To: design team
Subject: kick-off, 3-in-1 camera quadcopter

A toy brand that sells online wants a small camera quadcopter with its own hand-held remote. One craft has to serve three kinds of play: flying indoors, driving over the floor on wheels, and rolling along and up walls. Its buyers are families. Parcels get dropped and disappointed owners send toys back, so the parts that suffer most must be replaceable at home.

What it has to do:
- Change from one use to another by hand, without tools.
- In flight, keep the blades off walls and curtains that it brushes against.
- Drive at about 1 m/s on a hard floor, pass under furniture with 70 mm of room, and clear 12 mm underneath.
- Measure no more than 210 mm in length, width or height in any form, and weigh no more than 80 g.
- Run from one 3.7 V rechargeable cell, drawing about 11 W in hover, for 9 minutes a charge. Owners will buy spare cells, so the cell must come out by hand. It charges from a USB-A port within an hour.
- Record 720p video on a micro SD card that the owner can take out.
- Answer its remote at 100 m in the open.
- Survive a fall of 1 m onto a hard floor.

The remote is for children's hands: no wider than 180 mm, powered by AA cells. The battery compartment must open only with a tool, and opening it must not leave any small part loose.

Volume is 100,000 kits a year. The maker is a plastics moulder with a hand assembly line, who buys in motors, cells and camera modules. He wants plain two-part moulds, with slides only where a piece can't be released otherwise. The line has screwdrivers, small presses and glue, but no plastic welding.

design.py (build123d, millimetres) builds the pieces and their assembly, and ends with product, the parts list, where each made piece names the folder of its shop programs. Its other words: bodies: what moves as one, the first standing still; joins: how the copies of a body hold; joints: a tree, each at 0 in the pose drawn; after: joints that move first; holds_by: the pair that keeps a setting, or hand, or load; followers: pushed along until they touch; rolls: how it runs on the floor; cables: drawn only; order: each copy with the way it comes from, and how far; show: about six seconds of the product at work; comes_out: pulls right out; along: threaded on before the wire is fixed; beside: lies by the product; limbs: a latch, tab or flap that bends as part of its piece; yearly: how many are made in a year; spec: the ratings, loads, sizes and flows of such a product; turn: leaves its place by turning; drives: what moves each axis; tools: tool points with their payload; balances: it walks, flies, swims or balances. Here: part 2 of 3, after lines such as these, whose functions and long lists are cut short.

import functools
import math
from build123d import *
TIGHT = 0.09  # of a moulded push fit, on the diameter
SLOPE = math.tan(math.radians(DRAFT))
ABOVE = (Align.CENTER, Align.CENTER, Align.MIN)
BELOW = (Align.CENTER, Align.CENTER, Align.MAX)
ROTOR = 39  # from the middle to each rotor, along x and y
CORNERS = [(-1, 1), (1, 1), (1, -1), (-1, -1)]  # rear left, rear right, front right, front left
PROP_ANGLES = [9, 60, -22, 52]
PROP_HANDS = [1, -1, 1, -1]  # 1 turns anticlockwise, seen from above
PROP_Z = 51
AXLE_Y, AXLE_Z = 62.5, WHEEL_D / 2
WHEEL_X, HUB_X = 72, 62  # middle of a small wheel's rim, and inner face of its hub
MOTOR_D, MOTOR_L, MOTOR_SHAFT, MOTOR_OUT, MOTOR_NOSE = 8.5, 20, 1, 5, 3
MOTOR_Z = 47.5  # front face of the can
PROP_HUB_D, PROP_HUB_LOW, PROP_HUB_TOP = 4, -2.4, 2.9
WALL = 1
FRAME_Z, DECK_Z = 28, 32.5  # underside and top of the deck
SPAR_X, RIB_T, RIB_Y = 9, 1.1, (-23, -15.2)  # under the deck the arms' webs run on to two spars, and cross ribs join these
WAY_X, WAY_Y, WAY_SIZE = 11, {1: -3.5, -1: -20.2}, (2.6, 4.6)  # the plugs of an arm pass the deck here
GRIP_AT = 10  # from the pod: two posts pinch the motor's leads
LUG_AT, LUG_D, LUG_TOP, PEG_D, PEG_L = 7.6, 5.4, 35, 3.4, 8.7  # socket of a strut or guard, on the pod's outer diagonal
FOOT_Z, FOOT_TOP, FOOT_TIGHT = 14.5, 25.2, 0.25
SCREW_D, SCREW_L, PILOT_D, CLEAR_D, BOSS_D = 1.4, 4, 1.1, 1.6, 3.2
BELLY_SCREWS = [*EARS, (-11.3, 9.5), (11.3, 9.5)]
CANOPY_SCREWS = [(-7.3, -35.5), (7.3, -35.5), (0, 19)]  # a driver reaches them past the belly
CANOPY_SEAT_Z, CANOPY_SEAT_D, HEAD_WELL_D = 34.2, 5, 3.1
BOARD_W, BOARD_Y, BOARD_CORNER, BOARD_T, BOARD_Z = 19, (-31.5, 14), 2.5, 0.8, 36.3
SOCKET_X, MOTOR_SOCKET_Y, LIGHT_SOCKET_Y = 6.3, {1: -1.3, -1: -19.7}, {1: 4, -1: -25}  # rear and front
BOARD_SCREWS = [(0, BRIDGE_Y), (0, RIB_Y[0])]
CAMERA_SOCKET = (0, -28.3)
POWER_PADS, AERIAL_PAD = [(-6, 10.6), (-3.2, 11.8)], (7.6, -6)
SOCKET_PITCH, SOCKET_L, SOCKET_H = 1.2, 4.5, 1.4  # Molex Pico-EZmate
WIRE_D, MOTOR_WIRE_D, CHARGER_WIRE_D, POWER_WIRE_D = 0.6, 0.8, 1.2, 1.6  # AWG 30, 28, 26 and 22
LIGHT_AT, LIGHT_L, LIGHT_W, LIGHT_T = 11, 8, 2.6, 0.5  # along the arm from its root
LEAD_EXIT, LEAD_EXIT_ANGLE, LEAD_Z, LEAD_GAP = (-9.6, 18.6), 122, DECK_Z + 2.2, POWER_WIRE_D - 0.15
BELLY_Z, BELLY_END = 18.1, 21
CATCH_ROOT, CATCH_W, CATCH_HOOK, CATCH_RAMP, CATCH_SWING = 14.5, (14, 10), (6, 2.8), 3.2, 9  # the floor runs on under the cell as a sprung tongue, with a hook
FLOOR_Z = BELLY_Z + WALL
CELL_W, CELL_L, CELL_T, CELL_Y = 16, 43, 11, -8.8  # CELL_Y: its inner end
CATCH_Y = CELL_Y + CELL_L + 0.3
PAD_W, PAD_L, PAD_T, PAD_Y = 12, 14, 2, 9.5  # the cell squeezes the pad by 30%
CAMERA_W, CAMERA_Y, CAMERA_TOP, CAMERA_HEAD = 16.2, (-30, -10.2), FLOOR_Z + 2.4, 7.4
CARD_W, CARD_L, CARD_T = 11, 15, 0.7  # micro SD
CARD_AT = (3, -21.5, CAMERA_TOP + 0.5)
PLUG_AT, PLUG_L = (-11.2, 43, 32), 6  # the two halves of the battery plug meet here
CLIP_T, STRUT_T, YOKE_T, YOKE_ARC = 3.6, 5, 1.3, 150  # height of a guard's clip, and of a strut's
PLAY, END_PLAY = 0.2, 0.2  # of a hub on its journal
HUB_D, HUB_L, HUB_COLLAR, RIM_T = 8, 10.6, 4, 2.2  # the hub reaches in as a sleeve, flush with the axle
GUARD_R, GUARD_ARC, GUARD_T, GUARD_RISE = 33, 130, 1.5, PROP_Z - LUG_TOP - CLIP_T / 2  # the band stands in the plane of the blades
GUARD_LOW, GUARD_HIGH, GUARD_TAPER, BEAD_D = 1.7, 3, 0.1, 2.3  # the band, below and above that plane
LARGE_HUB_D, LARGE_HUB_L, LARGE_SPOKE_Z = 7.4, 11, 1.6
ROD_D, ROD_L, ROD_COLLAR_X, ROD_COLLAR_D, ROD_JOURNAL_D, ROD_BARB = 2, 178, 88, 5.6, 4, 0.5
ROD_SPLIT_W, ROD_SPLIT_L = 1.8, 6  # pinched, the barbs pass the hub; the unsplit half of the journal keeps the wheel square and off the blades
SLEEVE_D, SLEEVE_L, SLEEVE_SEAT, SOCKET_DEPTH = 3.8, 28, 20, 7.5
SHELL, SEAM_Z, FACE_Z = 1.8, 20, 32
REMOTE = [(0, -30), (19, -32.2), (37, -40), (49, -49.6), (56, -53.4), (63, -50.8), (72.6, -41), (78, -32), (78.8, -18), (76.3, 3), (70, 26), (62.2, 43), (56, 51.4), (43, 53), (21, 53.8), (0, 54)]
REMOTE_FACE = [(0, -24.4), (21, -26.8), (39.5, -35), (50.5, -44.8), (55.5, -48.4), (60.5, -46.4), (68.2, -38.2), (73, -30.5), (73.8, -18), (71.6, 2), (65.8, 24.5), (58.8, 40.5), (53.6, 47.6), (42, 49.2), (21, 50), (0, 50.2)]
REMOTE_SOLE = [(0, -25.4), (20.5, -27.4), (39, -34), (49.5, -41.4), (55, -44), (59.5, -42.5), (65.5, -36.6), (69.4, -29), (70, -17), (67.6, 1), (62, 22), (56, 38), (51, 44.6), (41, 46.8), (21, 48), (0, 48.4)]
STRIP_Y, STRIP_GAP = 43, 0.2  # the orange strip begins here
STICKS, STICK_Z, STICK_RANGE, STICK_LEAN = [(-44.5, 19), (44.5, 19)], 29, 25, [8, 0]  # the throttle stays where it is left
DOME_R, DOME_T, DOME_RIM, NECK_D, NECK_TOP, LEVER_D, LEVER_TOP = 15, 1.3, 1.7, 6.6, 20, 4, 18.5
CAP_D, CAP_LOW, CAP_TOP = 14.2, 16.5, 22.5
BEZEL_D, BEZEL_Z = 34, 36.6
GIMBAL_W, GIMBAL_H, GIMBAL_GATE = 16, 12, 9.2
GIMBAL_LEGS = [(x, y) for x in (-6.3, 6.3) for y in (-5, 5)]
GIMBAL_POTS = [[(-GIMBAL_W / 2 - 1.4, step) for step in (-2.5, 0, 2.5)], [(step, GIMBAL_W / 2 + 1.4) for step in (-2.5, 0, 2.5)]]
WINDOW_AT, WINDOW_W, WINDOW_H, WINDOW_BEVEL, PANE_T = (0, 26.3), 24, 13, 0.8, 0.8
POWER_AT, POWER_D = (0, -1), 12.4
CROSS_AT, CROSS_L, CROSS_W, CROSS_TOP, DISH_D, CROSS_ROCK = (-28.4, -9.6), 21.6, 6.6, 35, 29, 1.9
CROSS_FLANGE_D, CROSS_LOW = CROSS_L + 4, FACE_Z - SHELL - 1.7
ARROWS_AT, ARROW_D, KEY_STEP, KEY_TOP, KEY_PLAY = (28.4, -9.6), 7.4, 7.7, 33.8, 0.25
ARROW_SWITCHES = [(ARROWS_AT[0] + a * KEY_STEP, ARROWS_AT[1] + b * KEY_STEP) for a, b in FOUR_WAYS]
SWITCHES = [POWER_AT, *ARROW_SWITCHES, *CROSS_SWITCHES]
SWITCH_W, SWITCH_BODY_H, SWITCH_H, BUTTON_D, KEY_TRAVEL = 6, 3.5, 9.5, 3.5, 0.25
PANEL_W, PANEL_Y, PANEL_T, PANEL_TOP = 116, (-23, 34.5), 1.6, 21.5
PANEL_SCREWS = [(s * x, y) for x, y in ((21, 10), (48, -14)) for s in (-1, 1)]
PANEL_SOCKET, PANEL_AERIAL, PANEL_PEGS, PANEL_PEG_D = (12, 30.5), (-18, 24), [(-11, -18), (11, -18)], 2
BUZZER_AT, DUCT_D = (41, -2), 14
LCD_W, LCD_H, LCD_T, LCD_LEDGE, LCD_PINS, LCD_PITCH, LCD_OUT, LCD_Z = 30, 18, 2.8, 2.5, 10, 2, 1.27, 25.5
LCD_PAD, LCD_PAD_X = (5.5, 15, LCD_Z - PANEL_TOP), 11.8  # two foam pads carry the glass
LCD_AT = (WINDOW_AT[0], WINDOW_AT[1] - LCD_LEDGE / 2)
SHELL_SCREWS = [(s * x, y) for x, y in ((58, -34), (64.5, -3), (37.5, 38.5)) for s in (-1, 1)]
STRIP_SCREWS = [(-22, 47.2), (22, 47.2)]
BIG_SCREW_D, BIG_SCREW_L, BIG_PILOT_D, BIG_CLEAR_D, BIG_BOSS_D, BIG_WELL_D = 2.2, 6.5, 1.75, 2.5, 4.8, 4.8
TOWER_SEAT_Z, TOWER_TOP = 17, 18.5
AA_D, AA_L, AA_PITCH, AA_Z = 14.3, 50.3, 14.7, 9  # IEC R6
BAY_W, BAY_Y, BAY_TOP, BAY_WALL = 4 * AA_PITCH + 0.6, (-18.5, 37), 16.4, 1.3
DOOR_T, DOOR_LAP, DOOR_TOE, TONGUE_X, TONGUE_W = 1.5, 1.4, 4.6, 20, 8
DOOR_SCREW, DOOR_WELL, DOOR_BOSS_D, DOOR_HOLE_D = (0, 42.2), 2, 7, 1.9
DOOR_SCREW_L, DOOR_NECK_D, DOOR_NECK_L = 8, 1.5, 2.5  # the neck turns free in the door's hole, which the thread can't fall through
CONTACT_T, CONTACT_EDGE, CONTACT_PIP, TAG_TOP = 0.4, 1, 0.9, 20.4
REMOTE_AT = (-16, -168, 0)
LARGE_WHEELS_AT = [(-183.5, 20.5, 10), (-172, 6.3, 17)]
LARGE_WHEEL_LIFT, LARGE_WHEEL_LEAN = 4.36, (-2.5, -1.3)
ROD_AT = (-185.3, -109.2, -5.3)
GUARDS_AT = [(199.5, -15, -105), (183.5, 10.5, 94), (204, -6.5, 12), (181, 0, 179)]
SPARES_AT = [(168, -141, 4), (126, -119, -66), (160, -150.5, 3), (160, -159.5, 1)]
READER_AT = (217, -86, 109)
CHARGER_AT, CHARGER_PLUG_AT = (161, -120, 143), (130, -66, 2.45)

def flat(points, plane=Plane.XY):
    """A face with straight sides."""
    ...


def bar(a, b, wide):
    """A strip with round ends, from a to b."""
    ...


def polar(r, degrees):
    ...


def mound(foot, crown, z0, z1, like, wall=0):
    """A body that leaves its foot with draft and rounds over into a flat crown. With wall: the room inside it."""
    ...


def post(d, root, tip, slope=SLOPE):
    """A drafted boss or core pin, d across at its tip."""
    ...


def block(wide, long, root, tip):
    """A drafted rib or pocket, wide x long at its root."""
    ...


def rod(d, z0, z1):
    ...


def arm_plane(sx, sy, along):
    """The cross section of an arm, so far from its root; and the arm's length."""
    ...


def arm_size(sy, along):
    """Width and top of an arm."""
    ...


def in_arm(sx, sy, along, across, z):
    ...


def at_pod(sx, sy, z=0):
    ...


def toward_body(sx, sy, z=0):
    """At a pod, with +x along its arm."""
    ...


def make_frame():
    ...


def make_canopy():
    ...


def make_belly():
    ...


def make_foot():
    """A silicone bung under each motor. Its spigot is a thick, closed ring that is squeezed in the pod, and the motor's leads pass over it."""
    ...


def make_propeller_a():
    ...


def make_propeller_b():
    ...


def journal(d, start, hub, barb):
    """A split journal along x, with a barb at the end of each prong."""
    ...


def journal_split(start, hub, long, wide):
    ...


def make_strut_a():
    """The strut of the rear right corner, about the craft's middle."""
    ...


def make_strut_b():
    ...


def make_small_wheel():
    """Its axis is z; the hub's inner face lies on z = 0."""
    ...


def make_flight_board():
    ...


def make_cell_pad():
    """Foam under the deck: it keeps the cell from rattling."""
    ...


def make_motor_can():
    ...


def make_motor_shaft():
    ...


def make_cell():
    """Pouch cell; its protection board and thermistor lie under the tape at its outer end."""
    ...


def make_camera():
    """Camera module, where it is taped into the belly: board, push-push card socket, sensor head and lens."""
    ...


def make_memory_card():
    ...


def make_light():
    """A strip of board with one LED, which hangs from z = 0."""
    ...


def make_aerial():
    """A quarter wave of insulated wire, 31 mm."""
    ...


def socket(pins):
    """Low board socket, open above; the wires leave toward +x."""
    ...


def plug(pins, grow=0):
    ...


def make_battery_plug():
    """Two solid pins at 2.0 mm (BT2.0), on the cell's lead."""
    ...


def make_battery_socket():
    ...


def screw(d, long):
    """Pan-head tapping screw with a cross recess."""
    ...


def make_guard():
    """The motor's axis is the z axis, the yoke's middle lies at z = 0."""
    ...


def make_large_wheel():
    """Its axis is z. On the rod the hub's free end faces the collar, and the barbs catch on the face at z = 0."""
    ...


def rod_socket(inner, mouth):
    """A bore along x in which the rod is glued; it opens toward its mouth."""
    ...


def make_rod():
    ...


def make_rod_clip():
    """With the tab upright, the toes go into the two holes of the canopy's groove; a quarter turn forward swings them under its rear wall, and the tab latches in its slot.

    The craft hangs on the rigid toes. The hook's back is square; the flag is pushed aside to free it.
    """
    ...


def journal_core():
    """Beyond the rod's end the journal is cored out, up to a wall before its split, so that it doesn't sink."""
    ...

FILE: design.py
@functools.cache
def make_rod_end():
    """The right one, about the rod's middle."""
    shoulder, mouth = ROD_COLLAR_X - END_PLAY, ROD_L / 2 - SOCKET_DEPTH
    with BuildPart() as end:
        revolve(flat([(mouth, 0), (mouth, ROD_D / 2 + 0.7), (shoulder - 1.2, ROD_JOURNAL_D / 2), (shoulder - 1.2, ROD_COLLAR_D / 2), (shoulder, ROD_COLLAR_D / 2), (shoulder, 0)]), Axis.X)
        add(journal(ROD_JOURNAL_D, shoulder, LARGE_HUB_L, ROD_BARB))
        add(journal_split(shoulder, LARGE_HUB_L, ROD_SPLIT_L, ROD_SPLIT_W), mode=Mode.SUBTRACT)
        add([rod_socket(ROD_L / 2, mouth), journal_core()], mode=Mode.SUBTRACT)
    return end.part


# ---- Bought accessories

@functools.cache
def make_card_reader():
    """USB card reader with its cap on."""
    with BuildPart() as reader:
        with BuildSketch():
            RectangleRounded(37, 18, 4)
        extrude(amount=8)
        fillet(reader.edges().group_by(Axis.Z)[0] + reader.edges().group_by(Axis.Z)[-1], 2)
        with Locations((-18.5, 0, 4)):
            Box(24, CARD_W + 0.4, CARD_T + 0.4, mode=Mode.SUBTRACT)
    return reader.part


@functools.cache
def make_charger():
    """USB charger for one cell; its USB-A plug is 12 x 4.5."""
    with BuildPart() as charger:
        Box(27, 16, 7.5, align=ABOVE)
        fillet(charger.edges(), 1.2)
        with Locations((19.5, 0, 3.75)):
            Box(12, 12, 4.5)
            with Locations((1.5, 0, 1)):
                Box(9, 11.4, 1.9, mode=Mode.SUBTRACT)
    return charger.part


# ================================================================ Remote

@functools.cache
def upper_body(wall=0):
    return mound(REMOTE, REMOTE_FACE, SEAM_Z, FACE_Z, REMOTE, wall)


@functools.cache
def lower_body(wall=0):
    return mound(REMOTE, REMOTE_SOLE, SEAM_Z, 0, REMOTE, wall)


@functools.cache
def upper_skin():
    with BuildPart() as skin:
        add(upper_body())
        add(upper_body(SHELL), mode=Mode.SUBTRACT)
    return skin.part


def strip_cut(gap):
    """The joint between the upper shell and the orange strip; it leans, for draft."""
    return Plane((0, STRIP_Y + gap, FACE_Z), z_dir=(0, 1, 2 * SLOPE))


def cross(grow=0):
    with BuildSketch() as shape:
        Rectangle(CROSS_L + 2 * grow, CROSS_W + 2 * grow)
        Rectangle(CROSS_W + 2 * grow, CROSS_L + 2 * grow)
        fillet(shape.vertices(), 0.8)
    return shape.sketch


def stick_opening():
    """The room of a dome under its bezel."""
    with BuildPart() as room:
        r = DOME_R + 0.45
        revolve(flat([(0, STICK_Z), (r + 0.05, STICK_Z), *[(math.sqrt(r * r - z * z), STICK_Z + z) for z in (1.5, 3, 4.5, 5.7)],
                      (math.sqrt(r * r - (BEZEL_Z - STICK_Z - 0.8) ** 2), BEZEL_Z - 0.8), (math.sqrt(r * r - (BEZEL_Z - STICK_Z - 0.8) ** 2), BEZEL_Z), (0, BEZEL_Z)], Plane.XZ), Axis.Z)
    return room.part


def screw_boss(tip):
    """A boss under the face, cored to the wall."""
    with BuildPart() as boss:
        add(post(BIG_BOSS_D, FACE_Z - 0.7, tip, SLOPE / 2))
        add(post(BIG_PILOT_D - 0.1, tip, FACE_Z - SHELL - 0.5, 0.1 / (FACE_Z - SHELL - tip)), mode=Mode.SUBTRACT)
    return boss.part


@functools.cache
def make_upper_shell():
    under = FACE_Z - SHELL
    with BuildPart() as bezel:
        with BuildSketch(Plane.XZ) as ring:
            Polygon((0, under + 0.5), (BEZEL_D / 2 + 0.6, under + 0.5), (BEZEL_D / 2 + 0.6, FACE_Z - 0.5), (BEZEL_D / 2 - 1, BEZEL_Z), (0, BEZEL_Z), align=None)
            fillet(ring.vertices().group_by(Axis.Y)[-1].sort_by(Axis.X)[-1], 1)
        revolve(axis=Axis.Z)
    with BuildPart() as shell:
        add(upper_skin())
        split(bisect_by=strip_cut(0), keep=Keep.BOTTOM)
        with Locations(*STICKS):
            add(bezel.part)
            add(stick_opening(), mode=Mode.SUBTRACT)
        with Locations((*CROSS_AT, FACE_Z)):
            Cone(DISH_D / 2 - 1.5, DISH_D / 2, 0.6, align=BELOW, mode=Mode.SUBTRACT)
        with BuildSketch(Plane.XY.offset(FACE_Z)):  # bevel round the window
            with Locations(WINDOW_AT):
                RectangleRounded(WINDOW_W + 2 * WINDOW_BEVEL, WINDOW_H + 2 * WINDOW_BEVEL, 0.8 + WINDOW_BEVEL)
        extrude(amount=-WINDOW_BEVEL - 0.2, taper=45, mode=Mode.SUBTRACT)
        with BuildSketch(Plane.XY.offset(under - 4)):
            with Locations(WINDOW_AT):
                RectangleRounded(WINDOW_W, WINDOW_H, 0.8)
            with Locations(POWER_AT):
                Circle(POWER_D / 2 + KEY_PLAY)
            with Locations(*ARROW_SWITCHES):
                Circle(ARROW_D / 2 + KEY_PLAY)
            with Locations(CROSS_AT):
                add(cross(KEY_PLAY))
        extrude(amount=SHELL + 6, mode=Mode.SUBTRACT)
        with Locations(*SHELL_SCREWS):
            add(screw_boss(TOWER_TOP))
        with Locations(*PANEL_SCREWS):
            add(screw_boss(PANEL_TOP))
        with Locations(*PANEL_PEGS):  # they locate the board, and hold it until it is screwed
            add(post(PANEL_PEG_D + 0.6, under + 0.2, PANEL_TOP, SLOPE / 2))
            add(rod(PANEL_PEG_D + TIGHT, PANEL_TOP - 1.2, PANEL_TOP))
            add(post(PANEL_PEG_D - 0.5, PANEL_TOP - 1.2, PANEL_TOP - 2, 0.35))
    return shell.part


@functools.cache
def make_strip():
    with BuildPart() as strip:
        add(upper_skin())
        split(bisect_by=strip_cut(STRIP_GAP), keep=Keep.TOP)
        with Locations(*STRIP_SCREWS):
            add(screw_boss(TOWER_TOP))
    return strip.part


def bay(grow=0):
    """The room of the four cells, with the rebate of the door; grow makes it the box round them."""
    with BuildPart() as room:
        with Locations((0, sum(BAY_Y) / 2)):
            add(block(BAY_W + 2 * grow + 0.3, BAY_Y[1] - BAY_Y[0] + 2 * grow + 0.3, 0, BAY_TOP + grow))
        extrude(door_outline(0.2 + grow), DOOR_T + grow)
        with Locations(DOOR_SCREW):
            add(rod(DOOR_BOSS_D + 0.6 + 2 * grow, 0, DOOR_WELL + 1.2 + grow))
    return room.part


def door_outline(grow=0):
    with BuildSketch() as shape:
        low, high = BAY_Y[0] - DOOR_TOE - grow, BAY_Y[1] + DOOR_LAP + grow
        with Locations((0, (low + high) / 2)):
            RectangleRounded(BAY_W + 2 * (DOOR_LAP + grow), high - low, 1 + grow)
        add(bar((0, BAY_Y[1]), DOOR_SCREW, DOOR_BOSS_D + 0.6 + 2 * grow))
    return shape.sketch


def tongue_ways():
    """The door's tongues pass through the rebate and lie on the floor of the shell."""
    edge = BAY_Y[0] - DOOR_TOE - 0.2
    with BuildPart() as ways:
        for side in (-1, 1):
            extrude(flat([(edge, DOOR_T), (edge + 3.1, DOOR_T), (edge + 3.1, SHELL + 2), (edge - 2, SHELL + 2), (edge - 2, SHELL), (edge, SHELL)], Plane.YZ.offset(side * TONGUE_X)), TONGUE_W / 2 + 0.3, both=True)
    return ways.part


def contact_places():
    """Bridges, then the two ends of the chain of cells: middle and heading of each plate; it faces its own +y."""
    low, high = BAY_Y[0], BAY_Y[1]
    return [(-AA_PITCH, low, 0), (AA_PITCH, low, 0), (0, high, 180), (-1.5 * AA_PITCH, high, 180), (1.5 * AA_PITCH, high, 180)]


@functools.cache
def make_lower_shell():
    """, but for its rim."""
    towers = [*SHELL_SCREWS, *STRIP_SCREWS]
    with BuildPart() as inside:
        add(lower_body(SHELL))
        add(bay(BAY_WALL), mode=Mode.SUBTRACT)
        with Locations(*towers):
            add(post(BIG_WELL_D + 2.6, 0, SEAM_Z - 0.2, SLOPE / 2), mode=Mode.SUBTRACT)
        with Locations(DOOR_SCREW):
            add(post(BIG_BOSS_D, 0, DOOR_WELL + DOOR_SCREW_L + 2), mode=Mode.SUBTRACT)
    with BuildPart() as shell:
        add(lower_body())
        add(inside.part, mode=Mode.SUBTRACT)
        add(bay(), mode=Mode.SUBTRACT)
        with Locations(*towers):
            add(post(BIG_WELL_D, -1, TOWER_SEAT_Z, SLOPE / 2), mode=Mode.SUBTRACT)
            add(rod(BIG_CLEAR_D, TOWER_SEAT_Z, TOWER_TOP), mode=Mode.SUBTRACT)
            add(rod(BIG_BOSS_D + 0.25, TOWER_TOP, SEAM_Z), mode=Mode.SUBTRACT)  # it locates the upper boss
        with Locations(DOOR_SCREW):
            add(rod(BIG_PILOT_D, 0, DOOR_WELL + DOOR_SCREW_L + 0.8), mode=Mode.SUBTRACT)
        with Locations(*STICKS):  # props take the thumbs' weight off the board's screws
            add(post(5, SHELL - 0.2, PANEL_TOP - PANEL_T - 0.2, SLOPE / 2))
            add(post(2.8, PANEL_TOP, SHELL, SLOPE / 2), mode=Mode.SUBTRACT)
        with Locations(BUZZER_AT):  # a duct and holes let the sound out
            add(post(DUCT_D + 2, SHELL - 0.2, PANEL_TOP - PANEL_T - 0.3, SLOPE / 2))
            add(post(DUCT_D - 0.3, PANEL_TOP, SHELL, SLOPE / 2), mode=Mode.SUBTRACT)
            with GridLocations(3, 3.4, 3, 3):
                add(rod(1.8, -1, SHELL + 1), mode=Mode.SUBTRACT)
        # T ribs hold the contact plates against the end walls
        for y, way, xs in ((BAY_Y[0], 1, (-2, 0, 2)), (BAY_Y[1], -1, (-2, -1, 1, 2))):
            for k in xs:
                with Locations((k * AA_PITCH, y + way * (CONTACT_EDGE + 0.5))):
                    add(block(3.4, 1.1, BAY_TOP + 0.2, AA_Z))
                with Locations((k * AA_PITCH, y + way * 0.5)):
                    add(block(1.2, 2, BAY_TOP + 0.2, AA_Z))
        with Locations(*[(x, y - 0.6, BAY_TOP) for x, y, _ in contact_places()[3:]]):  # the solder tags pass here
            Box(3.6, 1.2, 2 * BAY_WALL + 1, mode=Mode.SUBTRACT)
        add(tongue_ways(), mode=Mode.SUBTRACT)
    return shell.part


@functools.cache
def make_battery_door():
    """Two tongues and, as on any toy, a captive screw, which lifts the door as it is undone."""
    edge = BAY_Y[0] - DOOR_TOE
    with BuildPart() as door:
        extrude(door_outline(), DOOR_T)
        for side in (-1, 1):
            extrude(flat([(edge + 1.2, DOOR_T), (edge + 1.2, SHELL + 1.3), (edge - 1.3, SHELL + 1.3), (edge - 1.3, SHELL + 0.2), (edge, SHELL + 0.2), (edge, DOOR_T)],
                         Plane.YZ.offset(side * TONGUE_X)), TONGUE_W / 2, both=True)
        for y in (BAY_Y[0] + 14, BAY_Y[1] - 14):  # cradles of the cells
            with BuildSketch(Plane.XZ.offset(-y)):
                with Locations((0, DOOR_T + 1.4)):
                    Rectangle(BAY_W - 4, 2.8)
                with Locations((0, AA_Z)):
                    with GridLocations(AA_PITCH, 0, 4, 1):
                        Circle(AA_D / 2, mode=Mode.SUBTRACT)
            extrude(amount=0.5, both=True)
        with Locations(DOOR_SCREW):  # the head lies in a well
            add(rod(DOOR_BOSS_D, 0, DOOR_WELL + 1.2))
            add(rod(BIG_WELL_D - 0.2, 0, DOOR_WELL), mode=Mode.SUBTRACT)
            Hole(DOOR_HOLE_D / 2)
    return door.part


@functools.cache
def make_dome():
    """About the stick's pivot."""
    r, inner, neck, rim = DOME_R, DOME_R - DOME_T, NECK_D / 2, DOME_RIM
    top, under, bore = math.sqrt(r * r - neck * neck), math.sqrt(inner * inner - neck * neck), (LEVER_D - TIGHT) / 2
    with BuildPart() as dome:
        with BuildSketch(Plane.XZ):
            with BuildLine():
                RadiusArc((math.sqrt(r * r - rim * rim), rim), (neck, top), -r)
                Polyline((neck, top), (neck - 0.1, CAP_LOW), (neck - 0.4, CAP_LOW), (neck - 0.4, NECK_TOP - 0.4), (neck - 0.8, NECK_TOP), (0, NECK_TOP), (0, LEVER_TOP),
                         (bore, LEVER_TOP), (bore, LEVER_TOP - 3), (bore + 0.12, under - 2), (neck - 0.1, under - 2), (neck, under))
                RadiusArc((neck, under), (math.sqrt(inner * inner - rim * rim), rim), inner)
                Line((math.sqrt(inner * inner - rim * rim), rim), (math.sqrt(r * r - rim * rim), rim))
            make_face()
        revolve(axis=Axis.Z)
    return dome.part


@functools.cache
def make_thumb_cap():
    r, bore = CAP_D / 2, (NECK_D - TIGHT) / 2 - 0.4
    with BuildPart() as cap:
        with BuildSketch(Plane.XZ) as half:
            Polygon((0, NECK_TOP), (bore, NECK_TOP), (bore, CAP_LOW + 0.5), (bore + 1.2, CAP_LOW + 0.5), (bore + 1.25, NECK_TOP), (r - 1.4, NECK_TOP), (r - 1.3, NECK_TOP - 1.5), (r, NECK_TOP - 1.5),
                    (r - 0.15, CAP_TOP - 0.3), (r - 2, CAP_TOP - 0.3), (r - 2.6, CAP_TOP - 0.8), (r - 3.6, CAP_TOP - 0.8), (r - 4.2, CAP_TOP - 0.4), (0, CAP_TOP - 0.3), align=None)
            fillet(half.vertices().sort_by(Axis.X)[-2], 1.1)
        revolve(axis=Axis.Z)
    return cap.part


def round_key(d):
    """A key that is pressed onto its switch's button; its flange lies 0.5 under the face."""
    low, seat, bore = FACE_Z - SHELL - 1.7, PANEL_TOP + SWITCH_H, BUTTON_D / 2 - 0.03
    with BuildPart() as key:
        revolve(flat([(0, seat), (bore, seat), (bore, low + 0.3), (bore + 0.25, low), (d / 2 + 0.9, low), (d / 2 + 0.9, low + 1.2), (d / 2, low + 1.2), (d / 2 - 0.08, KEY_TOP), (0, KEY_TOP)], Plane.XZ), Axis.Z)
        fillet(key.edges().sort_by(Axis.Z)[-1], 1)
        if d > 2 * BUTTON_D + 3:  # cored out round the socket
            revolve(flat([(bore + 1.2, low), (d / 2 - 1.4, low), (d / 2 - 1.5, KEY_TOP - SHELL), (bore + 1.3, KEY_TOP - SHELL)], Plane.XZ), Axis.Z, mode=Mode.SUBTRACT)
    return key.part


@functools.cache
def make_power_key():
    return round_key(POWER_D)


@functools.cache
def make_arrow_key():
    return round_key(ARROW_D)


@functools.cache
def make_cross_key():
    """It lies and rocks on its four switches; the post in its middle meets the board before all four can close."""
    with BuildPart() as key:
        add(rod(CROSS_FLANGE_D, CROSS_LOW, CROSS_LOW + 1))
        with PolarLocations(0, 2, 0, 180):
            add(block(CROSS_L, CROSS_W, CROSS_LOW + 1, CROSS_TOP))
        chamfer(key.faces().sort_by(Axis.Z)[-1].edges(), 0.5)
        with PolarLocations(0, 2, 0, 180):
            add(block(CROSS_L - 2.2, CROSS_W - 2.4, CROSS_LOW, CROSS_TOP - SHELL), mode=Mode.SUBTRACT)
        add(post(2.2, CROSS_TOP - SHELL, PANEL_TOP + 0.15))
        with PolarLocations(KEY_STEP, 4):
            add(post(2, CROSS_TOP - SHELL, PANEL_TOP + SWITCH_H))
    return key.part


@functools.cache
def make_window():
    with BuildPart() as pane:
        with BuildSketch():
            RectangleRounded(WINDOW_W + 6, WINDOW_H + 6, 1.5)
        extrude(amount=PANE_T)
    return pane.part


@functools.cache
def make_display_pad():
    """Foam that is adhesive on both faces."""
    wide, long, thick = LCD_PAD
    with BuildPart() as pad:
        with BuildSketch():
            RectangleRounded(wide, long, 1)
        extrude(amount=thick)
    return pad.part


def lcd_holes():
    return [(LCD_AT[0] + (k - (LCD_PINS - 1) / 2) * LCD_PITCH, LCD_AT[1] - LCD_H / 2 - LCD_OUT) for k in range(LCD_PINS)]


@functools.cache
def make_remote_board():
    with BuildPart() as board:
        with Locations((0, sum(PANEL_Y) / 2)):
            Box(PANEL_W, PANEL_Y[1] - PANEL_Y[0], PANEL_T, align=ABOVE)
        with Locations(*PANEL_SCREWS):
            Hole(BIG_CLEAR_D / 2)
        with Locations(*PANEL_PEGS):
            Hole(PANEL_PEG_D / 2)
        with Locations(*lcd_holes()):
            Hole(0.45)
        with Locations(*STICKS):
            with Locations(*GIMBAL_LEGS):
                Hole(0.75)
            with Locations(*GIMBAL_POTS[0], *GIMBAL_POTS[1]):
                Hole(0.5)
    return board.part


# ---- Bought for the remote

@functools.cache
def make_gimbal():
    """Housing of a thumb stick, with a potentiometer on each axis; about its pivot."""
    low = PANEL_TOP - STICK_Z
    with BuildPart() as case:
        with Locations((0, 0, low)):
            Box(GIMBAL_W, GIMBAL_W, GIMBAL_H, align=ABOVE)
            with Locations((-GIMBAL_W / 2 - 1.4, 0)):
                Box(2.8, 9.5, 10, align=ABOVE)
            with Locations((0, GIMBAL_W / 2 + 1.4)):
                Box(9.5, 2.8, 10, align=ABOVE)
        for pins, d in ((GIMBAL_LEGS, 1.2), (GIMBAL_POTS[0] + GIMBAL_POTS[1], 0.7)):
            with Locations(*pins):
                add(rod(d, low - 3, low))
        with Locations((0, 0, low + 1.5)):  # the gate, which stops the lever
            Box(GIMBAL_GATE, GIMBAL_GATE + 1.6, GIMBAL_H, align=ABOVE, mode=Mode.SUBTRACT)
        Cylinder(1.25, GIMBAL_W - 2, rotation=(0, 90, 0), mode=Mode.SUBTRACT)
    return case.part


@functools.cache
def make_gimbal_yoke():
    with BuildPart() as yoke:
        Box(GIMBAL_GATE - 0.2, LEVER_D + 3.4, 3)
        Cylinder(1.2, GIMBAL_W - 2.2, rotation=(0, 90, 0))
        Box(LEVER_D + 2.6, LEVER_D + 0.2, 3, mode=Mode.SUBTRACT)
        Cylinder(0.85, LEVER_D + 3.4, rotation=(90, 0, 0), mode=Mode.SUBTRACT)
    return yoke.part


@functools.cache
def make_gimbal_lever():
    with BuildPart() as lever:
        add(rod(LEVER_D, -2, LEVER_TOP))
        Cylinder(0.8, LEVER_D + 3.2, rotation=(90, 0, 0))
    return lever.part


@functools.cache
def make_switch_body():
    side = SWITCH_W / 2
    with BuildPart() as body:
        Box(SWITCH_W, SWITCH_W, SWITCH_BODY_H, align=ABOVE)
        add(rod(BUTTON_D + 0.2, SWITCH_BODY_H - 1.3, SWITCH_BODY_H), mode=Mode.SUBTRACT)
        with GridLocations(2 * side + 1.4, 4.5, 2, 2):  # terminals
            Box(1.6, 0.7, 0.3, align=ABOVE)
    return body.part


@functools.cache
def make_switch_button():
    with BuildPart() as button:
        add(rod(BUTTON_D, SWITCH_BODY_H - 0.8, SWITCH_H))
        chamfer(button.faces().sort_by(Axis.Z)[-1].edges(), 0.15)
    return button.part


@functools.cache
def make_display():
    with BuildPart() as glass:
        Box(LCD_W, LCD_H, LCD_T, align=ABOVE)
        with Locations((0, (LCD_LEDGE - LCD_H) / 2, LCD_T)):
            Box(LCD_W, LCD_LEDGE, 1.5, align=BELOW, mode=Mode.SUBTRACT)
        with Locations((0, -LCD_H / 2 - LCD_OUT, 1.3)):
            with GridLocations(LCD_PITCH, 0, LCD_PINS, 1):  # pins
                Box(0.6, 0.3, 8.3, align=BELOW)
                Box(0.6, LCD_OUT + 1, 0.6, align=(Align.CENTER, Align.MIN, Align.MAX))
    return glass.part


@functools.cache
def make_door_screw():
    with BuildPart() as captive:
        add(screw(BIG_SCREW_D, DOOR_SCREW_L))
        revolve(flat([(DOOR_NECK_D / 2, 0), (BIG_SCREW_D, 0), (BIG_SCREW_D, -DOOR_NECK_L), (DOOR_NECK_D / 2, -DOOR_NECK_L)], Plane.XZ), Axis.Z, mode=Mode.SUBTRACT)
    return captive.part


@functools.cache
def make_aa_cell():
    with BuildPart() as cell:
        add(rod(AA_D, 0, AA_L - 1.2))
        chamfer(cell.edges().filter_by(GeomType.CIRCLE), 0.4)
        add(rod(5.1, 0, AA_L))
    return cell.part


def contact(poles):
    """A plated plate with beaded edges, a pip for each plus (1) and a spring for each minus (-1); it faces +y."""
    wide, gap = len(poles) * AA_PITCH - 1.4, BAY_Y[1] - BAY_Y[0] - AA_L - CONTACT_PIP - CONTACT_T
    with BuildPart() as plate:
        Box(wide, CONTACT_T, 2 * (BAY_TOP - AA_Z), align=(Align.CENTER, Align.MIN, Align.CENTER))
        with GridLocations(wide - 1, 0, 2, 1):
            Box(1, CONTACT_EDGE, 2 * (BAY_TOP - AA_Z), align=(Align.CENTER, Align.MIN, Align.CENTER))
        if len(poles) == 1:  # solder tag
            Box(2.6, CONTACT_T, TAG_TOP - AA_Z, align=(Align.CENTER, Align.MIN, Align.MIN))
        for k, pole in enumerate(poles):
            with Locations(Location(((k - (len(poles) - 1) / 2) * AA_PITCH, 0, 0), (-90, 0, 0))):
                if pole > 0:
                    Cone(2.6, 1.8, CONTACT_T + CONTACT_PIP, align=ABOVE)
                else:
                    Cone(4, 2.4, gap, align=ABOVE)
                    Cone(3.4, 1.8, gap, align=ABOVE, mode=Mode.SUBTRACT)
    return plate.part


@functools.cache
def make_bridge_contact():
    return contact((1, -1))


@functools.cache
def make_plus_contact():
    return contact((1,))


@functools.cache
def make_minus_contact():
    return contact((-1,))


# ================================================================ Assembly

def lying(place, z=0):
    return Pos(place[0], place[1], z) * Rot(0, 0, place[2])


def guard_lying(place):
    peg, band = (LUG_AT + 1.09, -CLIP_T / 2 - PEG_L), (GUARD_R + GUARD_T / 2, GUARD_RISE - GUARD_LOW)
    tip = math.atan2(band[1] - peg[1], band[0] - peg[0])
    return lying(place, peg[0] * math.sin(tip) - peg[1] * math.cos(tip)) * Rot(0, math.degrees(tip), 0)


def light_place(sx, sy):
    """Under the roof of an arm."""
    a, b = (in_arm(sx, sy, along, 0, arm_size(sy, along)[1] - WALL) for along in (LIGHT_AT, LIGHT_AT + 1))
    return Plane(a, x_dir=b - a, z_dir=(b - a).cross(arm_plane(sx, sy, 0)[0].x_dir)).location


def socket_places(rows):
    return [Pos(sx * SOCKET_X, rows[sy], BOARD_Z + BOARD_T) * Rot(0, 0, 90 - 90 * sx) for sx, sy in CORNERS]


def propeller_place(k):
    return Pos(CORNERS[k][0] * ROTOR, CORNERS[k][1] * ROTOR, PROP_Z) * Rot(0, 0, PROP_ANGLES[k])


def aa_place(k):
    """The cells lie head to tail, the first with its plus toward the strip."""
    spring = BAY_Y[1] - BAY_Y[0] - AA_L - CONTACT_PIP - CONTACT_T
    return Location(((k - 1.5) * AA_PITCH, BAY_Y[1] - spring if k % 2 else BAY_Y[0] + spring, AA_Z), (90 if k % 2 else -90, 0, 0))


ON_REMOTE, ON_ROD = lying(REMOTE_AT), lying(ROD_AT, ROD_COLLAR_D / 2)
UPSIDE_DOWN = Rot(180, 0, 0)
STICK_PLACES = [ON_REMOTE * Pos(x, y, STICK_Z) * Rot(-lean, 0, 0) for (x, y), lean in zip(STICKS, STICK_LEAN)]
CONTACT_PLACES = [ON_REMOTE * Pos(x, y, AA_Z) * Rot(0, 0, heading) for x, y, heading in contact_places()]
CAMERA_SOCKET_PLACE = Pos(*CAMERA_SOCKET, BOARD_Z + BOARD_T) * Rot(0, 0, -90)
PANEL_SOCKET_PLACE = ON_REMOTE * Pos(*PANEL_SOCKET, PANEL_TOP - PANEL_T) * Rot(0, 0, 90) * UPSIDE_DOWN

if __name__ == "__main__":
    small, big = screw(SCREW_D, SCREW_L), screw(BIG_SCREW_D, BIG_SCREW_L)
    socket_2, plug_2 = socket(2), plug(2)
    assembly = Compound(children=[
        Location() * make_frame(),  # Frame-1
        Location() * make_canopy(),  # Canopy-1
        Location() * make_belly(),  # Belly-1
        *[toward_body(*c) * make_foot() for c in CORNERS],  # Foot
        *[at_pod(*c, MOTOR_Z) * make_motor_can() for c in CORNERS],  # Motor can
        *[at_pod(*c, MOTOR_Z) * make_motor_shaft() for c in CORNERS],  # Motor shaft
        propeller_place(0) * make_propeller_a(),  # Red propeller A-1
        propeller_place(1) * make_propeller_b(),  # Red propeller B-1
        propeller_place(2) * make_propeller_a(),  # White propeller A-1
        propeller_place(3) * make_propeller_b(),  # White propeller B-1
        *[Rot(0, 0, turn) * make_strut_a() for turn in (0, 180)],  # Strut A
        *[Rot(0, 0, turn) * make_strut_b() for turn in (0, 180)],  # Strut B
        *[Pos(sx * HUB_X, sy * AXLE_Y, AXLE_Z) * Rot(0, 90 * sx, 0) * make_small_wheel() for sx, sy in CORNERS],  # Small wheel
        Pos(0, 0, BOARD_Z) * make_flight_board(),  # Flight board-1
        *[place * socket_2 for place in socket_places(MOTOR_SOCKET_Y)],  # Arm socket
        *[place * plug_2 for place in socket_places(MOTOR_SOCKET_Y)],  # Arm plug
        *[place * socket_2 for place in socket_places(LIGHT_SOCKET_Y)],  # Light socket
        *[place * plug_2 for place in socket_places(LIGHT_SOCKET_Y)],  # Light plug
        CAMERA_SOCKET_PLACE * socket(3),  # Camera socket-1
        CAMERA_SOCKET_PLACE * plug(3),  # Camera plug-1
        Pos(*AERIAL_PAD, BOARD_Z + BOARD_T) * make_aerial(),  # Aerial-1
        *[light_place(*c) * make_light() for c in CORNERS],  # Light
        Location() * make_camera(),  # Camera-1
        Pos(CARD_AT) * Pos(0, 0, CARD_T) * UPSIDE_DOWN * make_memory_card(),  # Memory card-1
        Pos(0, CELL_Y, FLOOR_Z) * make_cell(),  # Flight cell-1
        Pos(0, PAD_Y, DECK_Z - WALL - PAD_T) * make_cell_pad(),  # Cell pad-1
        Pos(PLUG_AT) * make_battery_plug(),  # Battery plug-1
        Pos(PLUG_AT) * make_battery_socket(),  # Battery socket-1
        *[Pos(*p, BOARD_Z + BOARD_T) * small for p in BOARD_SCREWS],  # Small screw
        *[Pos(*p, CANOPY_SEAT_Z - WALL) * UPSIDE_DOWN * small for p in CANOPY_SCREWS],  # Small screw
        *[Pos(*p, FRAME_Z - WALL) * UPSIDE_DOWN * small for p in BELLY_SCREWS],  # Small screw

        *[guard_lying(p) * make_guard() for p in GUARDS_AT],  # Guard
        lying(LARGE_WHEELS_AT[0]) * make_large_wheel(),  # Large wheel-1
        lying(LARGE_WHEELS_AT[1], LARGE_WHEEL_LIFT) * Rot(*LARGE_WHEEL_LEAN, 0) * make_large_wheel(),  # Large wheel-2
        ON_ROD * make_rod(),  # Rod-1
        ON_ROD * make_rod_clip(),  # Rod clip-1
        *[ON_ROD * Rot(0, 0, turn) * make_rod_end() for turn in (0, 180)],  # Rod end
        lying(SPARES_AT[0], -PROP_HUB_LOW) * make_propeller_a(),  # Red propeller A-2
        lying(SPARES_AT[1], -PROP_HUB_LOW) * make_propeller_b(),  # Red propeller B-2
        lying(SPARES_AT[2], -PROP_HUB_LOW) * make_propeller_a(),  # White propeller A-2
        lying(SPARES_AT[3], -PROP_HUB_LOW) * make_propeller_b(),  # White propeller B-2
        lying(READER_AT) * make_card_reader(),  # Card reader-1
        lying(CHARGER_AT) * make_charger(),  # Charger-1
        Pos(CHARGER_PLUG_AT) * Rot(90, 0, 0) * make_battery_socket(),  # Battery socket-2

        ON_REMOTE * make_lower_shell(),  # Lower shell-1
        ON_REMOTE * make_upper_shell(),  # Upper shell-1
        ON_REMOTE * make_strip(),  # Strip-1
        ON_REMOTE * make_battery_door(),  # Battery door-1
        ON_REMOTE * Pos(*WINDOW_AT, FACE_Z - SHELL - PANE_T) * make_window(),  # Window-1
        ON_REMOTE * Pos(0, 0, PANEL_TOP - PANEL_T) * make_remote_board(),  # Remote board-1
        *[ON_REMOTE * Pos(side * LCD_PAD_X, LCD_AT[1], PANEL_TOP) * make_display_pad() for side in (-1, 1)],  # Display pad
        ON_REMOTE * Pos(*LCD_AT, LCD_Z) * make_display(),  # Display-1
        *[ON_REMOTE * Pos(*p, STICK_Z) * make_gimbal() for p in STICKS],  # Gimbal
        *[place * make_gimbal_yoke() for place in STICK_PLACES],  # Gimbal yoke
        *[place * make_gimbal_lever() for place in STICK_PLACES],  # Gimbal lever
        *[place * make_dome() for place in STICK_PLACES],  # Dome
        *[place * make_thumb_cap() for place in STICK_PLACES],  # Thumb cap
        *[ON_REMOTE * Pos(*p, PANEL_TOP) * make_switch_body() for p in SWITCHES],  # Switch body
        *[ON_REMOTE * Pos(*p, PANEL_TOP) * make_switch_button() for p in SWITCHES],  # Switch button
        ON_REMOTE * Pos(*POWER_AT) * make_power_key(),  # Power key-1
        *[ON_REMOTE * Pos(*p) * make_arrow_key() for p in ARROW_SWITCHES],  # Arrow key
        ON_REMOTE * Pos(*CROSS_AT) * make_cross_key(),  # Cross key-1
        ON_REMOTE * Pos(*PANEL_AERIAL, PANEL_TOP) * Rot(0, 0, 180) * make_aerial(),  # Aerial-2
        PANEL_SOCKET_PLACE * socket_2,  # Supply socket-1
        PANEL_SOCKET_PLACE * plug_2,  # Supply plug-1
        *[place * Rot(0, turn, 0) * make_bridge_contact() for place, turn in zip(CONTACT_PLACES, (180, 180, 0))],  # Bridge contact
        CONTACT_PLACES[3] * make_plus_contact(),  # Plus contact-1
        CONTACT_PLACES[4] * make_minus_contact(),  # Minus contact-1
        *[ON_REMOTE * aa_place(k) * make_aa_cell() for k in range(4)],  # AA cell
        *[ON_REMOTE * Pos(*p, PANEL_TOP - PANEL_T) * UPSIDE_DOWN * big for p in PANEL_SCREWS],  # Remote screw
        *[ON_REMOTE * Pos(*p, TOWER_SEAT_Z) * UPSIDE_DOWN * big for p in SHELL_SCREWS + STRIP_SCREWS],  # Remote screw
        ON_REMOTE * Pos(*DOOR_SCREW, DOOR_WELL) * UPSIDE_DOWN * make_door_screw(),  # Door screw-1
    ])


# ================================================================ Product

def copies(name, first, last=None):
    return [f"{name}-{k}" for k in (range(first, last + 1) if last else range(1, first + 1))]


def made(folder, material, finish):
    return {"folder": folder, "material": material, "finish": finish}

def bought(name, material, finish, grams, **more):
    return {"bought": name, "material": material, "finish": finish, "grams": grams, **more}


def put(names, way, travel):
    return {"put": [names] if isinstance(names, str) else names, "from": list(way), "travel": travel}


def on_remote(x, y, z):
    return list((ON_REMOTE * Pos(x, y, z)).position)


def wire(d, colour, *points):
    return {"d": d, "finish": f"{colour} rubber", "through": [["craft", [round(v, 2) for v in at], [round(v, 3) for v in way]] for at, way in points]}


def arm_wires(sx, sy, hand):
    """The motor and the light each bring two leads and a plug of their own, along the arm's channel and up through the deck."""
    plane, long = arm_plane(sx, sy, 0)
    inward, top = -plane.z_dir, BOARD_Z + BOARD_T + 0.8
    bend = plane.to_local_coords(Vector(sx * WAY_X, WAY_Y[sy], 0)).Z + 3.2
    for pole, motor_colour, light_colour in zip((-0.5, 0.5), ("white", "black") if hand > 0 else ("red", "blue"), ("red", "black")):
        across, y, pin = pole * MOTOR_WIRE_D, WAY_Y[sy] - sy * 0.7 + sx * pole * MOTOR_WIRE_D, MOTOR_SOCKET_Y[sy] + sx * pole * SOCKET_PITCH
        yield wire(MOTOR_WIRE_D, motor_colour, (in_arm(sx, sy, long - 0.8, across, MOTOR_Z - MOTOR_L + 0.8), inward * 0.2 + Vector(DOWN)), (in_arm(sx, sy, long - 3.6, across, FOOT_TOP + 0.8), inward),
                   (in_arm(sx, sy, long - GRIP_AT, across, FRAME_Z + 1.4), inward), (in_arm(sx, sy, bend, across - sx * sy * 0.5, FRAME_Z + 0.8), inward),
                   ((sx * WAY_X, y, DECK_Z - 0.4), (0, pin - y, 20)), ((sx * (WAY_X + 0.1), (y + pin) / 2, top - 2.6), (0, pin - y, 5)), ((sx * (SOCKET_X + SOCKET_L / 2), pin, top), (-sx, 0, 0)))
        across, y = pole * WIRE_D, WAY_Y[sy] + sy * 1.1 + sx * pole * WIRE_D
        start = LIGHT_AT - LIGHT_L / 2
        yield wire(WIRE_D, light_colour, (in_arm(sx, sy, start + 0.3, across, arm_size(sy, start)[1] - WALL - LIGHT_T - 0.3), inward), (in_arm(sx, sy, bend + 0.6, across + sx * sy * 0.9, FRAME_Z + 1.6), inward),
                   ((sx * WAY_X, y, DECK_Z - 0.4), UP), ((sx * (WAY_X - 0.1), (y + LIGHT_SOCKET_Y[sy]) / 2, BOARD_Z), (0, sy, 0.7)),
                   ((sx * (SOCKET_X + SOCKET_L / 2), LIGHT_SOCKET_Y[sy] + sx * pole * SOCKET_PITCH, top), (-sx, 0, 0)))


def battery_wires():
    """From under the board out through the canopy's rim to the socket, and from the plug to the cell. Drawn plugged in."""
    x, y, z = PLUG_AT
    out = (*polar(1, LEAD_EXIT_ANGLE), 0)
    for pad, side, colour in zip(POWER_PADS, (-1, 1), ("red", "black")):
        d = side * POWER_WIRE_D / 2
        yield wire(POWER_WIRE_D, colour, ((*pad, BOARD_Z - POWER_WIRE_D / 2), (-0.4, 1, -0.1)), ((LEAD_EXIT[0] + 0.85 * d, LEAD_EXIT[1] + 0.53 * d, LEAD_Z), out),
                   ((-15.4 + d, 28, 37), (0, 1, 0.4)), ((-12.6 + d, 37.6, z + PLUG_L + 5.4), (0.35, 1, 0)), ((x + side, y, z + PLUG_L), DOWN))
        yield wire(POWER_WIRE_D, colour, ((x + side, y, z - PLUG_L + 3), DOWN), ((x + side + 3.2, y - 4.6, FLOOR_Z + 2.3), (0.7, -1, 0)), ((-5.5 + d, CELL_Y + CELL_L, FLOOR_Z + 2.2), (0.3, -1, 0)))


def camera_wires():
    """From the rear of the camera's board, so that the plug reaches through the deck while the belly is still open."""
    window, over_head, under_ribs = BOARD_Y[0] - 1.9, FRAME_Z + 0.5, FRAME_Z - 1.4
    for pin, colour in enumerate(("red", "black", "yellow")):
        x = (pin - 1) * SOCKET_PITCH
        yield wire(WIRE_D, colour, ((x, CAMERA_SOCKET[1] - SOCKET_L / 2, BOARD_Z + BOARD_T + 0.8), (0, -1, 0)), ((x, window, DECK_Z + 2.5), DOWN), ((x, window, DECK_Z - 1.5), DOWN),
                   ((x, window + 2.6, over_head), (0, 1, 0)), ((x, RIB_Y[0] - 1.5, under_ribs), (0, 1, 0)), ((x, CAMERA_Y[1] - 4, under_ribs), (0, 1, 0)), ((x, CAMERA_Y[1] - 1, CAMERA_TOP), DOWN))


def remote_wires():
    """Long enough to be plugged in with the lower shell laid beside the upper; their slack is tucked in under the strip."""
    x, y, z, tag = PANEL_SOCKET[0], PANEL_SOCKET[1] + SOCKET_L / 2, PANEL_TOP - PANEL_T - 0.8, BAY_Y[1] - CONTACT_T / 2
    for way, colour, turn, lane in ((1, "red", 26, tag + 3.5), (-1, "black", -12, tag + 5)):
        start, pin = -way * 1.5 * AA_PITCH, x - way * SOCKET_PITCH / 2
        yield wire(WIRE_D, colour, (on_remote(start, tag, TAG_TOP), UP), (on_remote(start + 6 * way, lane, z + 7), (way, 0, 0)), (on_remote(turn, lane, z + 7), (way, 0, 0)),
                   (on_remote(turn + 3.5 * way, lane, z + 3.5), DOWN), (on_remote(turn, lane, z), (-way, 0, 0)), (on_remote(pin + 4 * way, lane, z), (-way, 0, 0)),
                   (on_remote(pin, lane - 4, z), (0, -1, 0)), (on_remote(pin, y, z), (0, -1, 0)))


def charger_wires():
    x, y, z = CHARGER_PLUG_AT
    way = [((lying(CHARGER_AT) * Pos(-13.5, 0, 3.75)).position, (*polar(-1, CHARGER_AT[2]), 0)), ((177, -136, 6), (0, -1, 0)), ((166, -143, 7), (-1, 0.2, 0)),
           ((140, -128, 7), (-0.6, 0.8, 0)), ((131.5, -105, 2), (0, 1, 0)), ((137.5, -78, 1), (0, 1, 0)), ((131, -60, 1), (-1, 0, 0)),
           ((119, -82, 1), (0, -1, 0)), ((124, -108, 7), (0.2, -1, 0)), ((131, -148, 7), (0.2, -1, 0)), ((142, -160, 7), (1, 0, 0)), ((152, -146, 7), (-0.2, 1, 0)),
           ((132, -112, 7.5), (-0.4, 1, 0)), ((x, y - PLUG_L, z), (0, 1, 0))]
    for side in (-1, 1):
        yield wire(CHARGER_WIRE_D, "black", *[(Vector(at) + Vector(to).cross(Vector(UP)).normalized() * side * CHARGER_WIRE_D / 2, to) for at, to in way])


UP, DOWN = (0, 0, 1), (0, 0, -1)
BLACK, ORANGE, RED, WHITE = "#1b1b1d plastic", "#f4561e plastic", "#d41f2a plastic", "white plastic"
MOTOR = "coreless motor 8.5 x 20, shaft 1, 3.7 V, 46000 rpm"
GIMBAL = "two-axis thumb stick with two 10k potentiometers, centring springs and throttle brake"
SOCKET, PLUG = "board socket Molex Pico-EZmate 78171, {} poles, 3 A", "keyed plug Molex Pico-EZmate 78172, {} poles, 3 A"
SWITCH = "tactile switch 6 x 6 x 9.5, surface mount, 1.6 N"
NAMES = ["rear left", "rear right", "front right", "front left"]
PROPS = ["Red propeller A-1", "Red propeller B-1", "White propeller A-1", "White propeller B-1"]
STRUTS = ["Strut B-1", "Strut A-1", "Strut B-2", "Strut A-2"]
KEYS = {"power key": "Power key-1", **{f"arrow key {k}": f"Arrow key-{k}" for k in range(1, 5)}}
SPARES = [name[:-1] + "2" for name in PROPS]
CONTACTS = [*copies("Bridge contact", 3), "Plus contact-1", "Minus contact-1"]
IN_REMOTE = ["Lower shell-1", "Upper shell-1", "Strip-1", "Battery door-1", "Window-1", "Remote board-1", "Display-1", "Aerial-2", "Supply socket-1", "Supply plug-1",
             *copies("Gimbal", 2), *copies("Switch body", 9), *CONTACTS, *copies("AA cell", 4), *copies("Display pad", 2), *copies("Remote screw", 12), "Door screw-1"]
ATTACHMENTS = [*copies("Large wheel", 2), "Rod-1", "Rod clip-1", *copies("Rod end", 2), *copies("Guard", 4)]
ACCESSORIES = ["Charger-1", "Battery socket-2", "Card reader-1", *SPARES]
STICK_AXES = [(1, "left", "throttle", "yaw"), (2, "right", "elevator", "aileron")]
HANDLED = {
    **{f"{side} yoke": [f"Gimbal yoke-{k}"] for k, side, _, _ in STICK_AXES},
    **{f"{side} stick": [f"Gimbal lever-{k}", f"Dome-{k}", f"Thumb cap-{k}"] for k, side, _, _ in STICK_AXES},
    **{name: [key, f"Switch button-{k}"] for k, (name, key) in enumerate(KEYS.items(), 1)},
    "cross key": ["Cross key-1"],
    **{f"trim switch {k}": [f"Switch button-{5 + k}"] for k in range(1, 5)},
}


def rotors(*turns):
    return {f"{name} rotor": 360 * hand * n for name, hand, n in zip(NAMES, PROP_HANDS, turns)}


product = {
    "name": "3-in-1 camera quadcopter",
    "yearly": 100000,
    "pieces": {
        "Frame": made("frame", "PA6", BLACK),
        "Canopy": made("canopy", "ABS", "#101012 plastic"),
        "Belly": made("belly", "ABS", BLACK),
        "Foot": made("foot", "silicone", "black rubber"),
        "Red propeller A": made("propeller_a", "PP", RED),
        "Red propeller B": made("propeller_b", "PP", RED),
        "White propeller A": made("propeller_a", "PP", WHITE),
        "White propeller B": made("propeller_b", "PP", WHITE),
        "Strut A": made("strut_a", "PA6", BLACK),
        "Strut B": made("strut_b", "PA6", BLACK),
        "Small wheel": made("small_wheel", "PP", BLACK),
        "Flight board": made("flight_board", "FR4", "black"),
        "Cell pad": made("cell_pad", "foam", "black foam"),
        "Guard": made("guard", "PP", BLACK),
        "Large wheel": made("large_wheel", "PP", BLACK),
        "Rod clip": made("rod_clip", "PA6", BLACK),
        "Rod end": made("rod_end", "PA6", BLACK),
        "Lower shell": made("lower_shell", "ABS", BLACK),
        "Upper shell": made("upper_shell", "ABS", BLACK),
        "Strip": made("strip", "ABS", ORANGE),
        "Battery door": made("battery_door", "ABS", BLACK),
        "Window": made("window", "PC", "clear"),
        "Remote board": made("remote_board", "FR4", "green"),
        "Display pad": made("display_pad", "foam", "black foam"),
        "Dome": made("dome", "ABS", ORANGE),
        "Thumb cap": made("thumb_cap", "ABS", BLACK),
        "Power key": made("power_key", "ABS", ORANGE),
        "Arrow key": made("arrow_key", "ABS", BLACK),
        "Cross key": made("cross_key", "ABS", ORANGE),
        "Motor can": bought(MOTOR, "steel, nickel plated", "nickel", 5),
        "Motor shaft": bought(MOTOR, "stainless steel", "steel", 0.14),
        "Flight cell": bought("lithium polymer pouch cell 111643, 3.7 V, 550 mAh, 25C, with 10 A protection board and its thermistor", "foil pouch, lithium polymer", "silver", 14),
        "Camera": bought("720p camera module with push-push micro SD socket, 3.7 V 0.5 W", "FR4", "black plastic", 2.6),
        "Memory card": bought("micro SD card, 2 GB", "PC", "black plastic", 0.25),
        "Light": bought("LED strip 8 x 2.6 with one LED and its resistor, 3.7 V 10 mA", "FR4", "white plastic", 0.03),
        "Aerial": bought("wire aerial, 2.4 GHz, 31 mm", "copper", "grey plastic", 0.04),
        **{f"{use} socket": bought(SOCKET.format(2), "PA6", WHITE, 0.02) for use in ("Arm", "Light", "Supply")},
        **{f"{use} plug": bought(PLUG.format(2), "PA6", BLACK, 0.02) for use in ("Arm", "Light", "Supply")},
        "Camera socket": bought(SOCKET.format(3), "PA6", WHITE, 0.03),
        "Camera plug": bought(PLUG.format(3), "PA6", BLACK, 0.03),
        "Battery plug": bought("keyed battery plug BT2.0, 2 poles, 9 A", "PA6", WHITE, 0.18),
        "Battery socket": bought("keyed battery socket BT2.0 on a lead, 2 poles, 9 A", "PA6", WHITE, 0.18),
        "Small screw": {"bought": f"TAPPING {SCREW_D}x{SCREW_L}", "finish": "blackened steel"},
        "Rod": bought(f"pultruded carbon fibre rod {ROD_D} x {ROD_L}", "carbon fibre", BLACK, 0.86),
        "Card reader": bought("USB card reader for micro SD", "ABS", "#2a2a30 plastic", 5),
        "Charger": bought("USB charger for one lithium polymer cell, 5 V, 4.2 V 0.75 A", "ABS", "#2a2a30 plastic", 5),
        "Display": bought("segment LCD glass 3 digits, 10 pins at 2, 30 x 18", "glass", "#6d6d66 paint", 3.7),
        "Gimbal": bought(GIMBAL, "acetal (POM)", "grey plastic", 4.5),
        "Gimbal yoke": bought(GIMBAL, "acetal (POM)", "grey plastic", 0.2),
        "Gimbal lever": bought(GIMBAL, "acetal (POM)", "grey plastic", 0.4),
        "Switch body": bought(SWITCH, "PA6", "black plastic", 0.25),
        "Switch button": bought(SWITCH, "acetal (POM)", "grey plastic", 0.088),
        "Bridge contact": bought("double battery contact for AA cells, with spring", "spring steel", "nickel", 1.2, flexible=True),
        "Plus contact": bought("plus battery contact for an AA cell, with solder tag", "spring steel", "nickel", 0.6),
        "Minus contact": bought("minus battery contact for an AA cell, with spring and solder tag", "spring steel", "nickel", 0.7, flexible=True),
        "AA cell": {"bought": "CELL AA"},
        "Remote screw": {"bought": f"TAPPING {BIG_SCREW_D}x{BIG_SCREW_L}", "finish": "blackened steel"},
        "Door screw": bought(f"captive pan-head tapping screw {BIG_SCREW_D} x {DOOR_SCREW_L} with a necked shank", "steel", "blackened steel", 0.3,
                             threads=[{"male": True, "d": BIG_SCREW_D, "pitch": -0.8, "from": [0, 0, -DOOR_NECK_L], "to": [0, 0, -DOOR_SCREW_L]}]),
    },
    "bodies": {
        "craft": ["Frame-1"],
        "cell": ["Flight cell-1"],
        **{f"{name} rotor": [f"Motor shaft-{k}", PROPS[k - 1]] for k, name in enumerate(NAMES, 1)},
        **{f"{name} wheel": [f"Small wheel-{k}"] for k, name in enumerate(NAMES, 1)},
        **HANDLED,
    },
    "joins": [
        *[join for k in range(1, 5) for join in (
            [f"Motor can-{k}", "Frame-1", "snap"], [f"Foot-{k}", "Frame-1", "press"], [PROPS[k - 1], f"Motor shaft-{k}", "press"],
            [STRUTS[k - 1], "Frame-1", "snap"], [f"Small wheel-{k}", STRUTS[k - 1], "snap"],
            [f"Light-{k}", "Frame-1", "glue"], [f"Arm socket-{k}", "Flight board-1", "solder"], [f"Light socket-{k}", "Flight board-1", "solder"])],
        ["Camera socket-1", "Flight board-1", "solder"], ["Aerial-1", "Flight board-1", "solder"], ["Cell pad-1", "Frame-1", "glue"],
        ["Camera-1", "Belly-1", "glue"], ["Flight cell-1", "Belly-1", "snap"],
        # Plugs, card and contact plates are held by the springs and dimples of their sockets or edges
        *[[f"{use} plug-{k}", f"{use} socket-{k}", "press"] for use in ("Arm", "Light") for k in range(1, 5)],
        ["Camera plug-1", "Camera socket-1", "press"], ["Battery plug-1", "Battery socket-1", "press"], ["Supply plug-1", "Supply socket-1", "press"], ["Memory card-1", "Camera-1", "press"],
        *[[contact_plate, "Lower shell-1", "press"] for contact_plate in CONTACTS],
        *[[fitting, "Rod-1", "glue"] for fitting in ("Rod clip-1", *copies("Rod end", 2))],
        ["Large wheel-2", "Large wheel-1", "rests"],
        ["Window-1", "Upper shell-1", "glue"], ["Remote board-1", "Upper shell-1", "press"],
        *[[pad, part, "glue"] for pad in copies("Display pad", 2) for part in ("Remote board-1", "Display-1")],
        # The strip is held by its two screws, and the cells between their springs
        ["Strip-1", "Lower shell-1", "rests"], *[[cell, "Battery door-1", "rests"] for cell in copies("AA cell", 4)],
        *[[part, "Remote board-1", "solder"] for part in ("Display-1", "Aerial-2", "Supply socket-1", *copies("Gimbal", 2), *copies("Switch body", 9))],
        *[join for k in (1, 2) for join in ([f"Dome-{k}", f"Gimbal lever-{k}", "press"], [f"Thumb cap-{k}", f"Dome-{k}", "press"])],
        *[[key, f"Switch button-{k}", "press"] for k, key in enumerate(KEYS.values(), 1)],
    ],
    "joints": [
        *[{"name": f"{name} rotor", "type": "hinge", "on": "craft", "moves": f"{name} rotor", "at": [sx * ROTOR, sy * ROTOR, MOTOR_Z], "axis": UP} for name, (sx, sy) in zip(NAMES, CORNERS)],
        *[{"name": f"{name} wheel", "type": "hinge", "on": "craft", "moves": f"{name} wheel", "at": [sx * (HUB_X + HUB_L / 2), sy * AXLE_Y, AXLE_Z], "axis": [1, 0, 0]} for name, (sx, sy) in zip(NAMES, CORNERS)],
        {"name": "cell", "type": "slide", "on": "craft", "moves": "cell", "at": [0, CELL_Y, FLOOR_Z + CELL_T / 2], "axis": [0, 1, 0], "range": [0, 32], "comes_out": True,
         "after": {"cell catch": CATCH_SWING}, "holds_by": ["Belly-1", "Flight cell-1"]},
        *[joint for (k, side, along, across), place, lean in zip(STICK_AXES, STICK_PLACES, STICK_LEAN) for joint in (
            {"name": along, "type": "hinge", "on": "craft", "moves": f"{side} yoke", "at": place.position, "axis": [-1, 0, 0], "range": [-STICK_RANGE - lean, STICK_RANGE - lean],
             "holds_by": [f"Gimbal-{k}", f"Gimbal yoke-{k}"]},
            {"name": across, "type": "hinge", "on": f"{side} yoke", "moves": f"{side} stick", "at": place.position, "axis": Plane(place).y_dir, "range": [-STICK_RANGE, STICK_RANGE],
             "holds_by": [f"Gimbal yoke-{k}", f"Gimbal lever-{k}"]})],
        *[{"name": name, "type": "slide", "on": "craft", "moves": name, "at": on_remote(*at, KEY_TOP), "axis": DOWN, "range": [0, KEY_TRAVEL]}
          for name, at in zip([*KEYS, *[f"trim switch {k}" for k in range(1, 5)]], SWITCHES)],
        # It rocks on the buttons of its switches, whose springs level it
        {"name": "cross key", "type": "ball", "on": "craft", "moves": "cross key", "at": on_remote(*CROSS_AT, PANEL_TOP + SWITCH_H), "axis": UP,
         "range": {"tilt": [-CROSS_ROCK, CROSS_ROCK], "lean": [-CROSS_ROCK, CROSS_ROCK], "turn": [-1, 1]}, "holds_by": "hand"},
    ],
    "limbs": [{"name": "cell catch", "of": "Belly-1", "box": [[-CATCH_W[0] / 2 - 0.1, CATCH_ROOT, BELLY_Z - 1], [CATCH_W[0] / 2 + 0.1, CATCH_Y + CATCH_RAMP + 1, FRAME_Z]],
               "at": [0, CATCH_ROOT, BELLY_Z + WALL / 2], "axis": [-1, 0, 0], "range": [0, CATCH_SWING]}],
    "followers": [{"joint": f"trim switch {k}", "between": [f"Switch button-{5 + k}", "Cross key-1"], "toward": -1} for k in range(1, 5)],
    # Direct drive: 0.74 mN m/A, so 0.9 mN m at 1.2 A, and 1.5 mN m at the 2 A to which the board limits each motor; the speed is without load.
    # On its small wheels hover takes 0.86 mN m at 20400 rpm, for 9.7 minutes; with the guards it flies for 11.
    # Full throttle gives 26500 rpm and 120 g of thrust from a full cell, 108 g from a half-full one.
    "drives": [{"joint": f"{name} rotor", "by": [f"Motor can-{k}", f"Motor shaft-{k}"], "rated": 0.0009, "peak": 0.0015, "speed": 46000 * 6} for k, name in enumerate(NAMES, 1)],
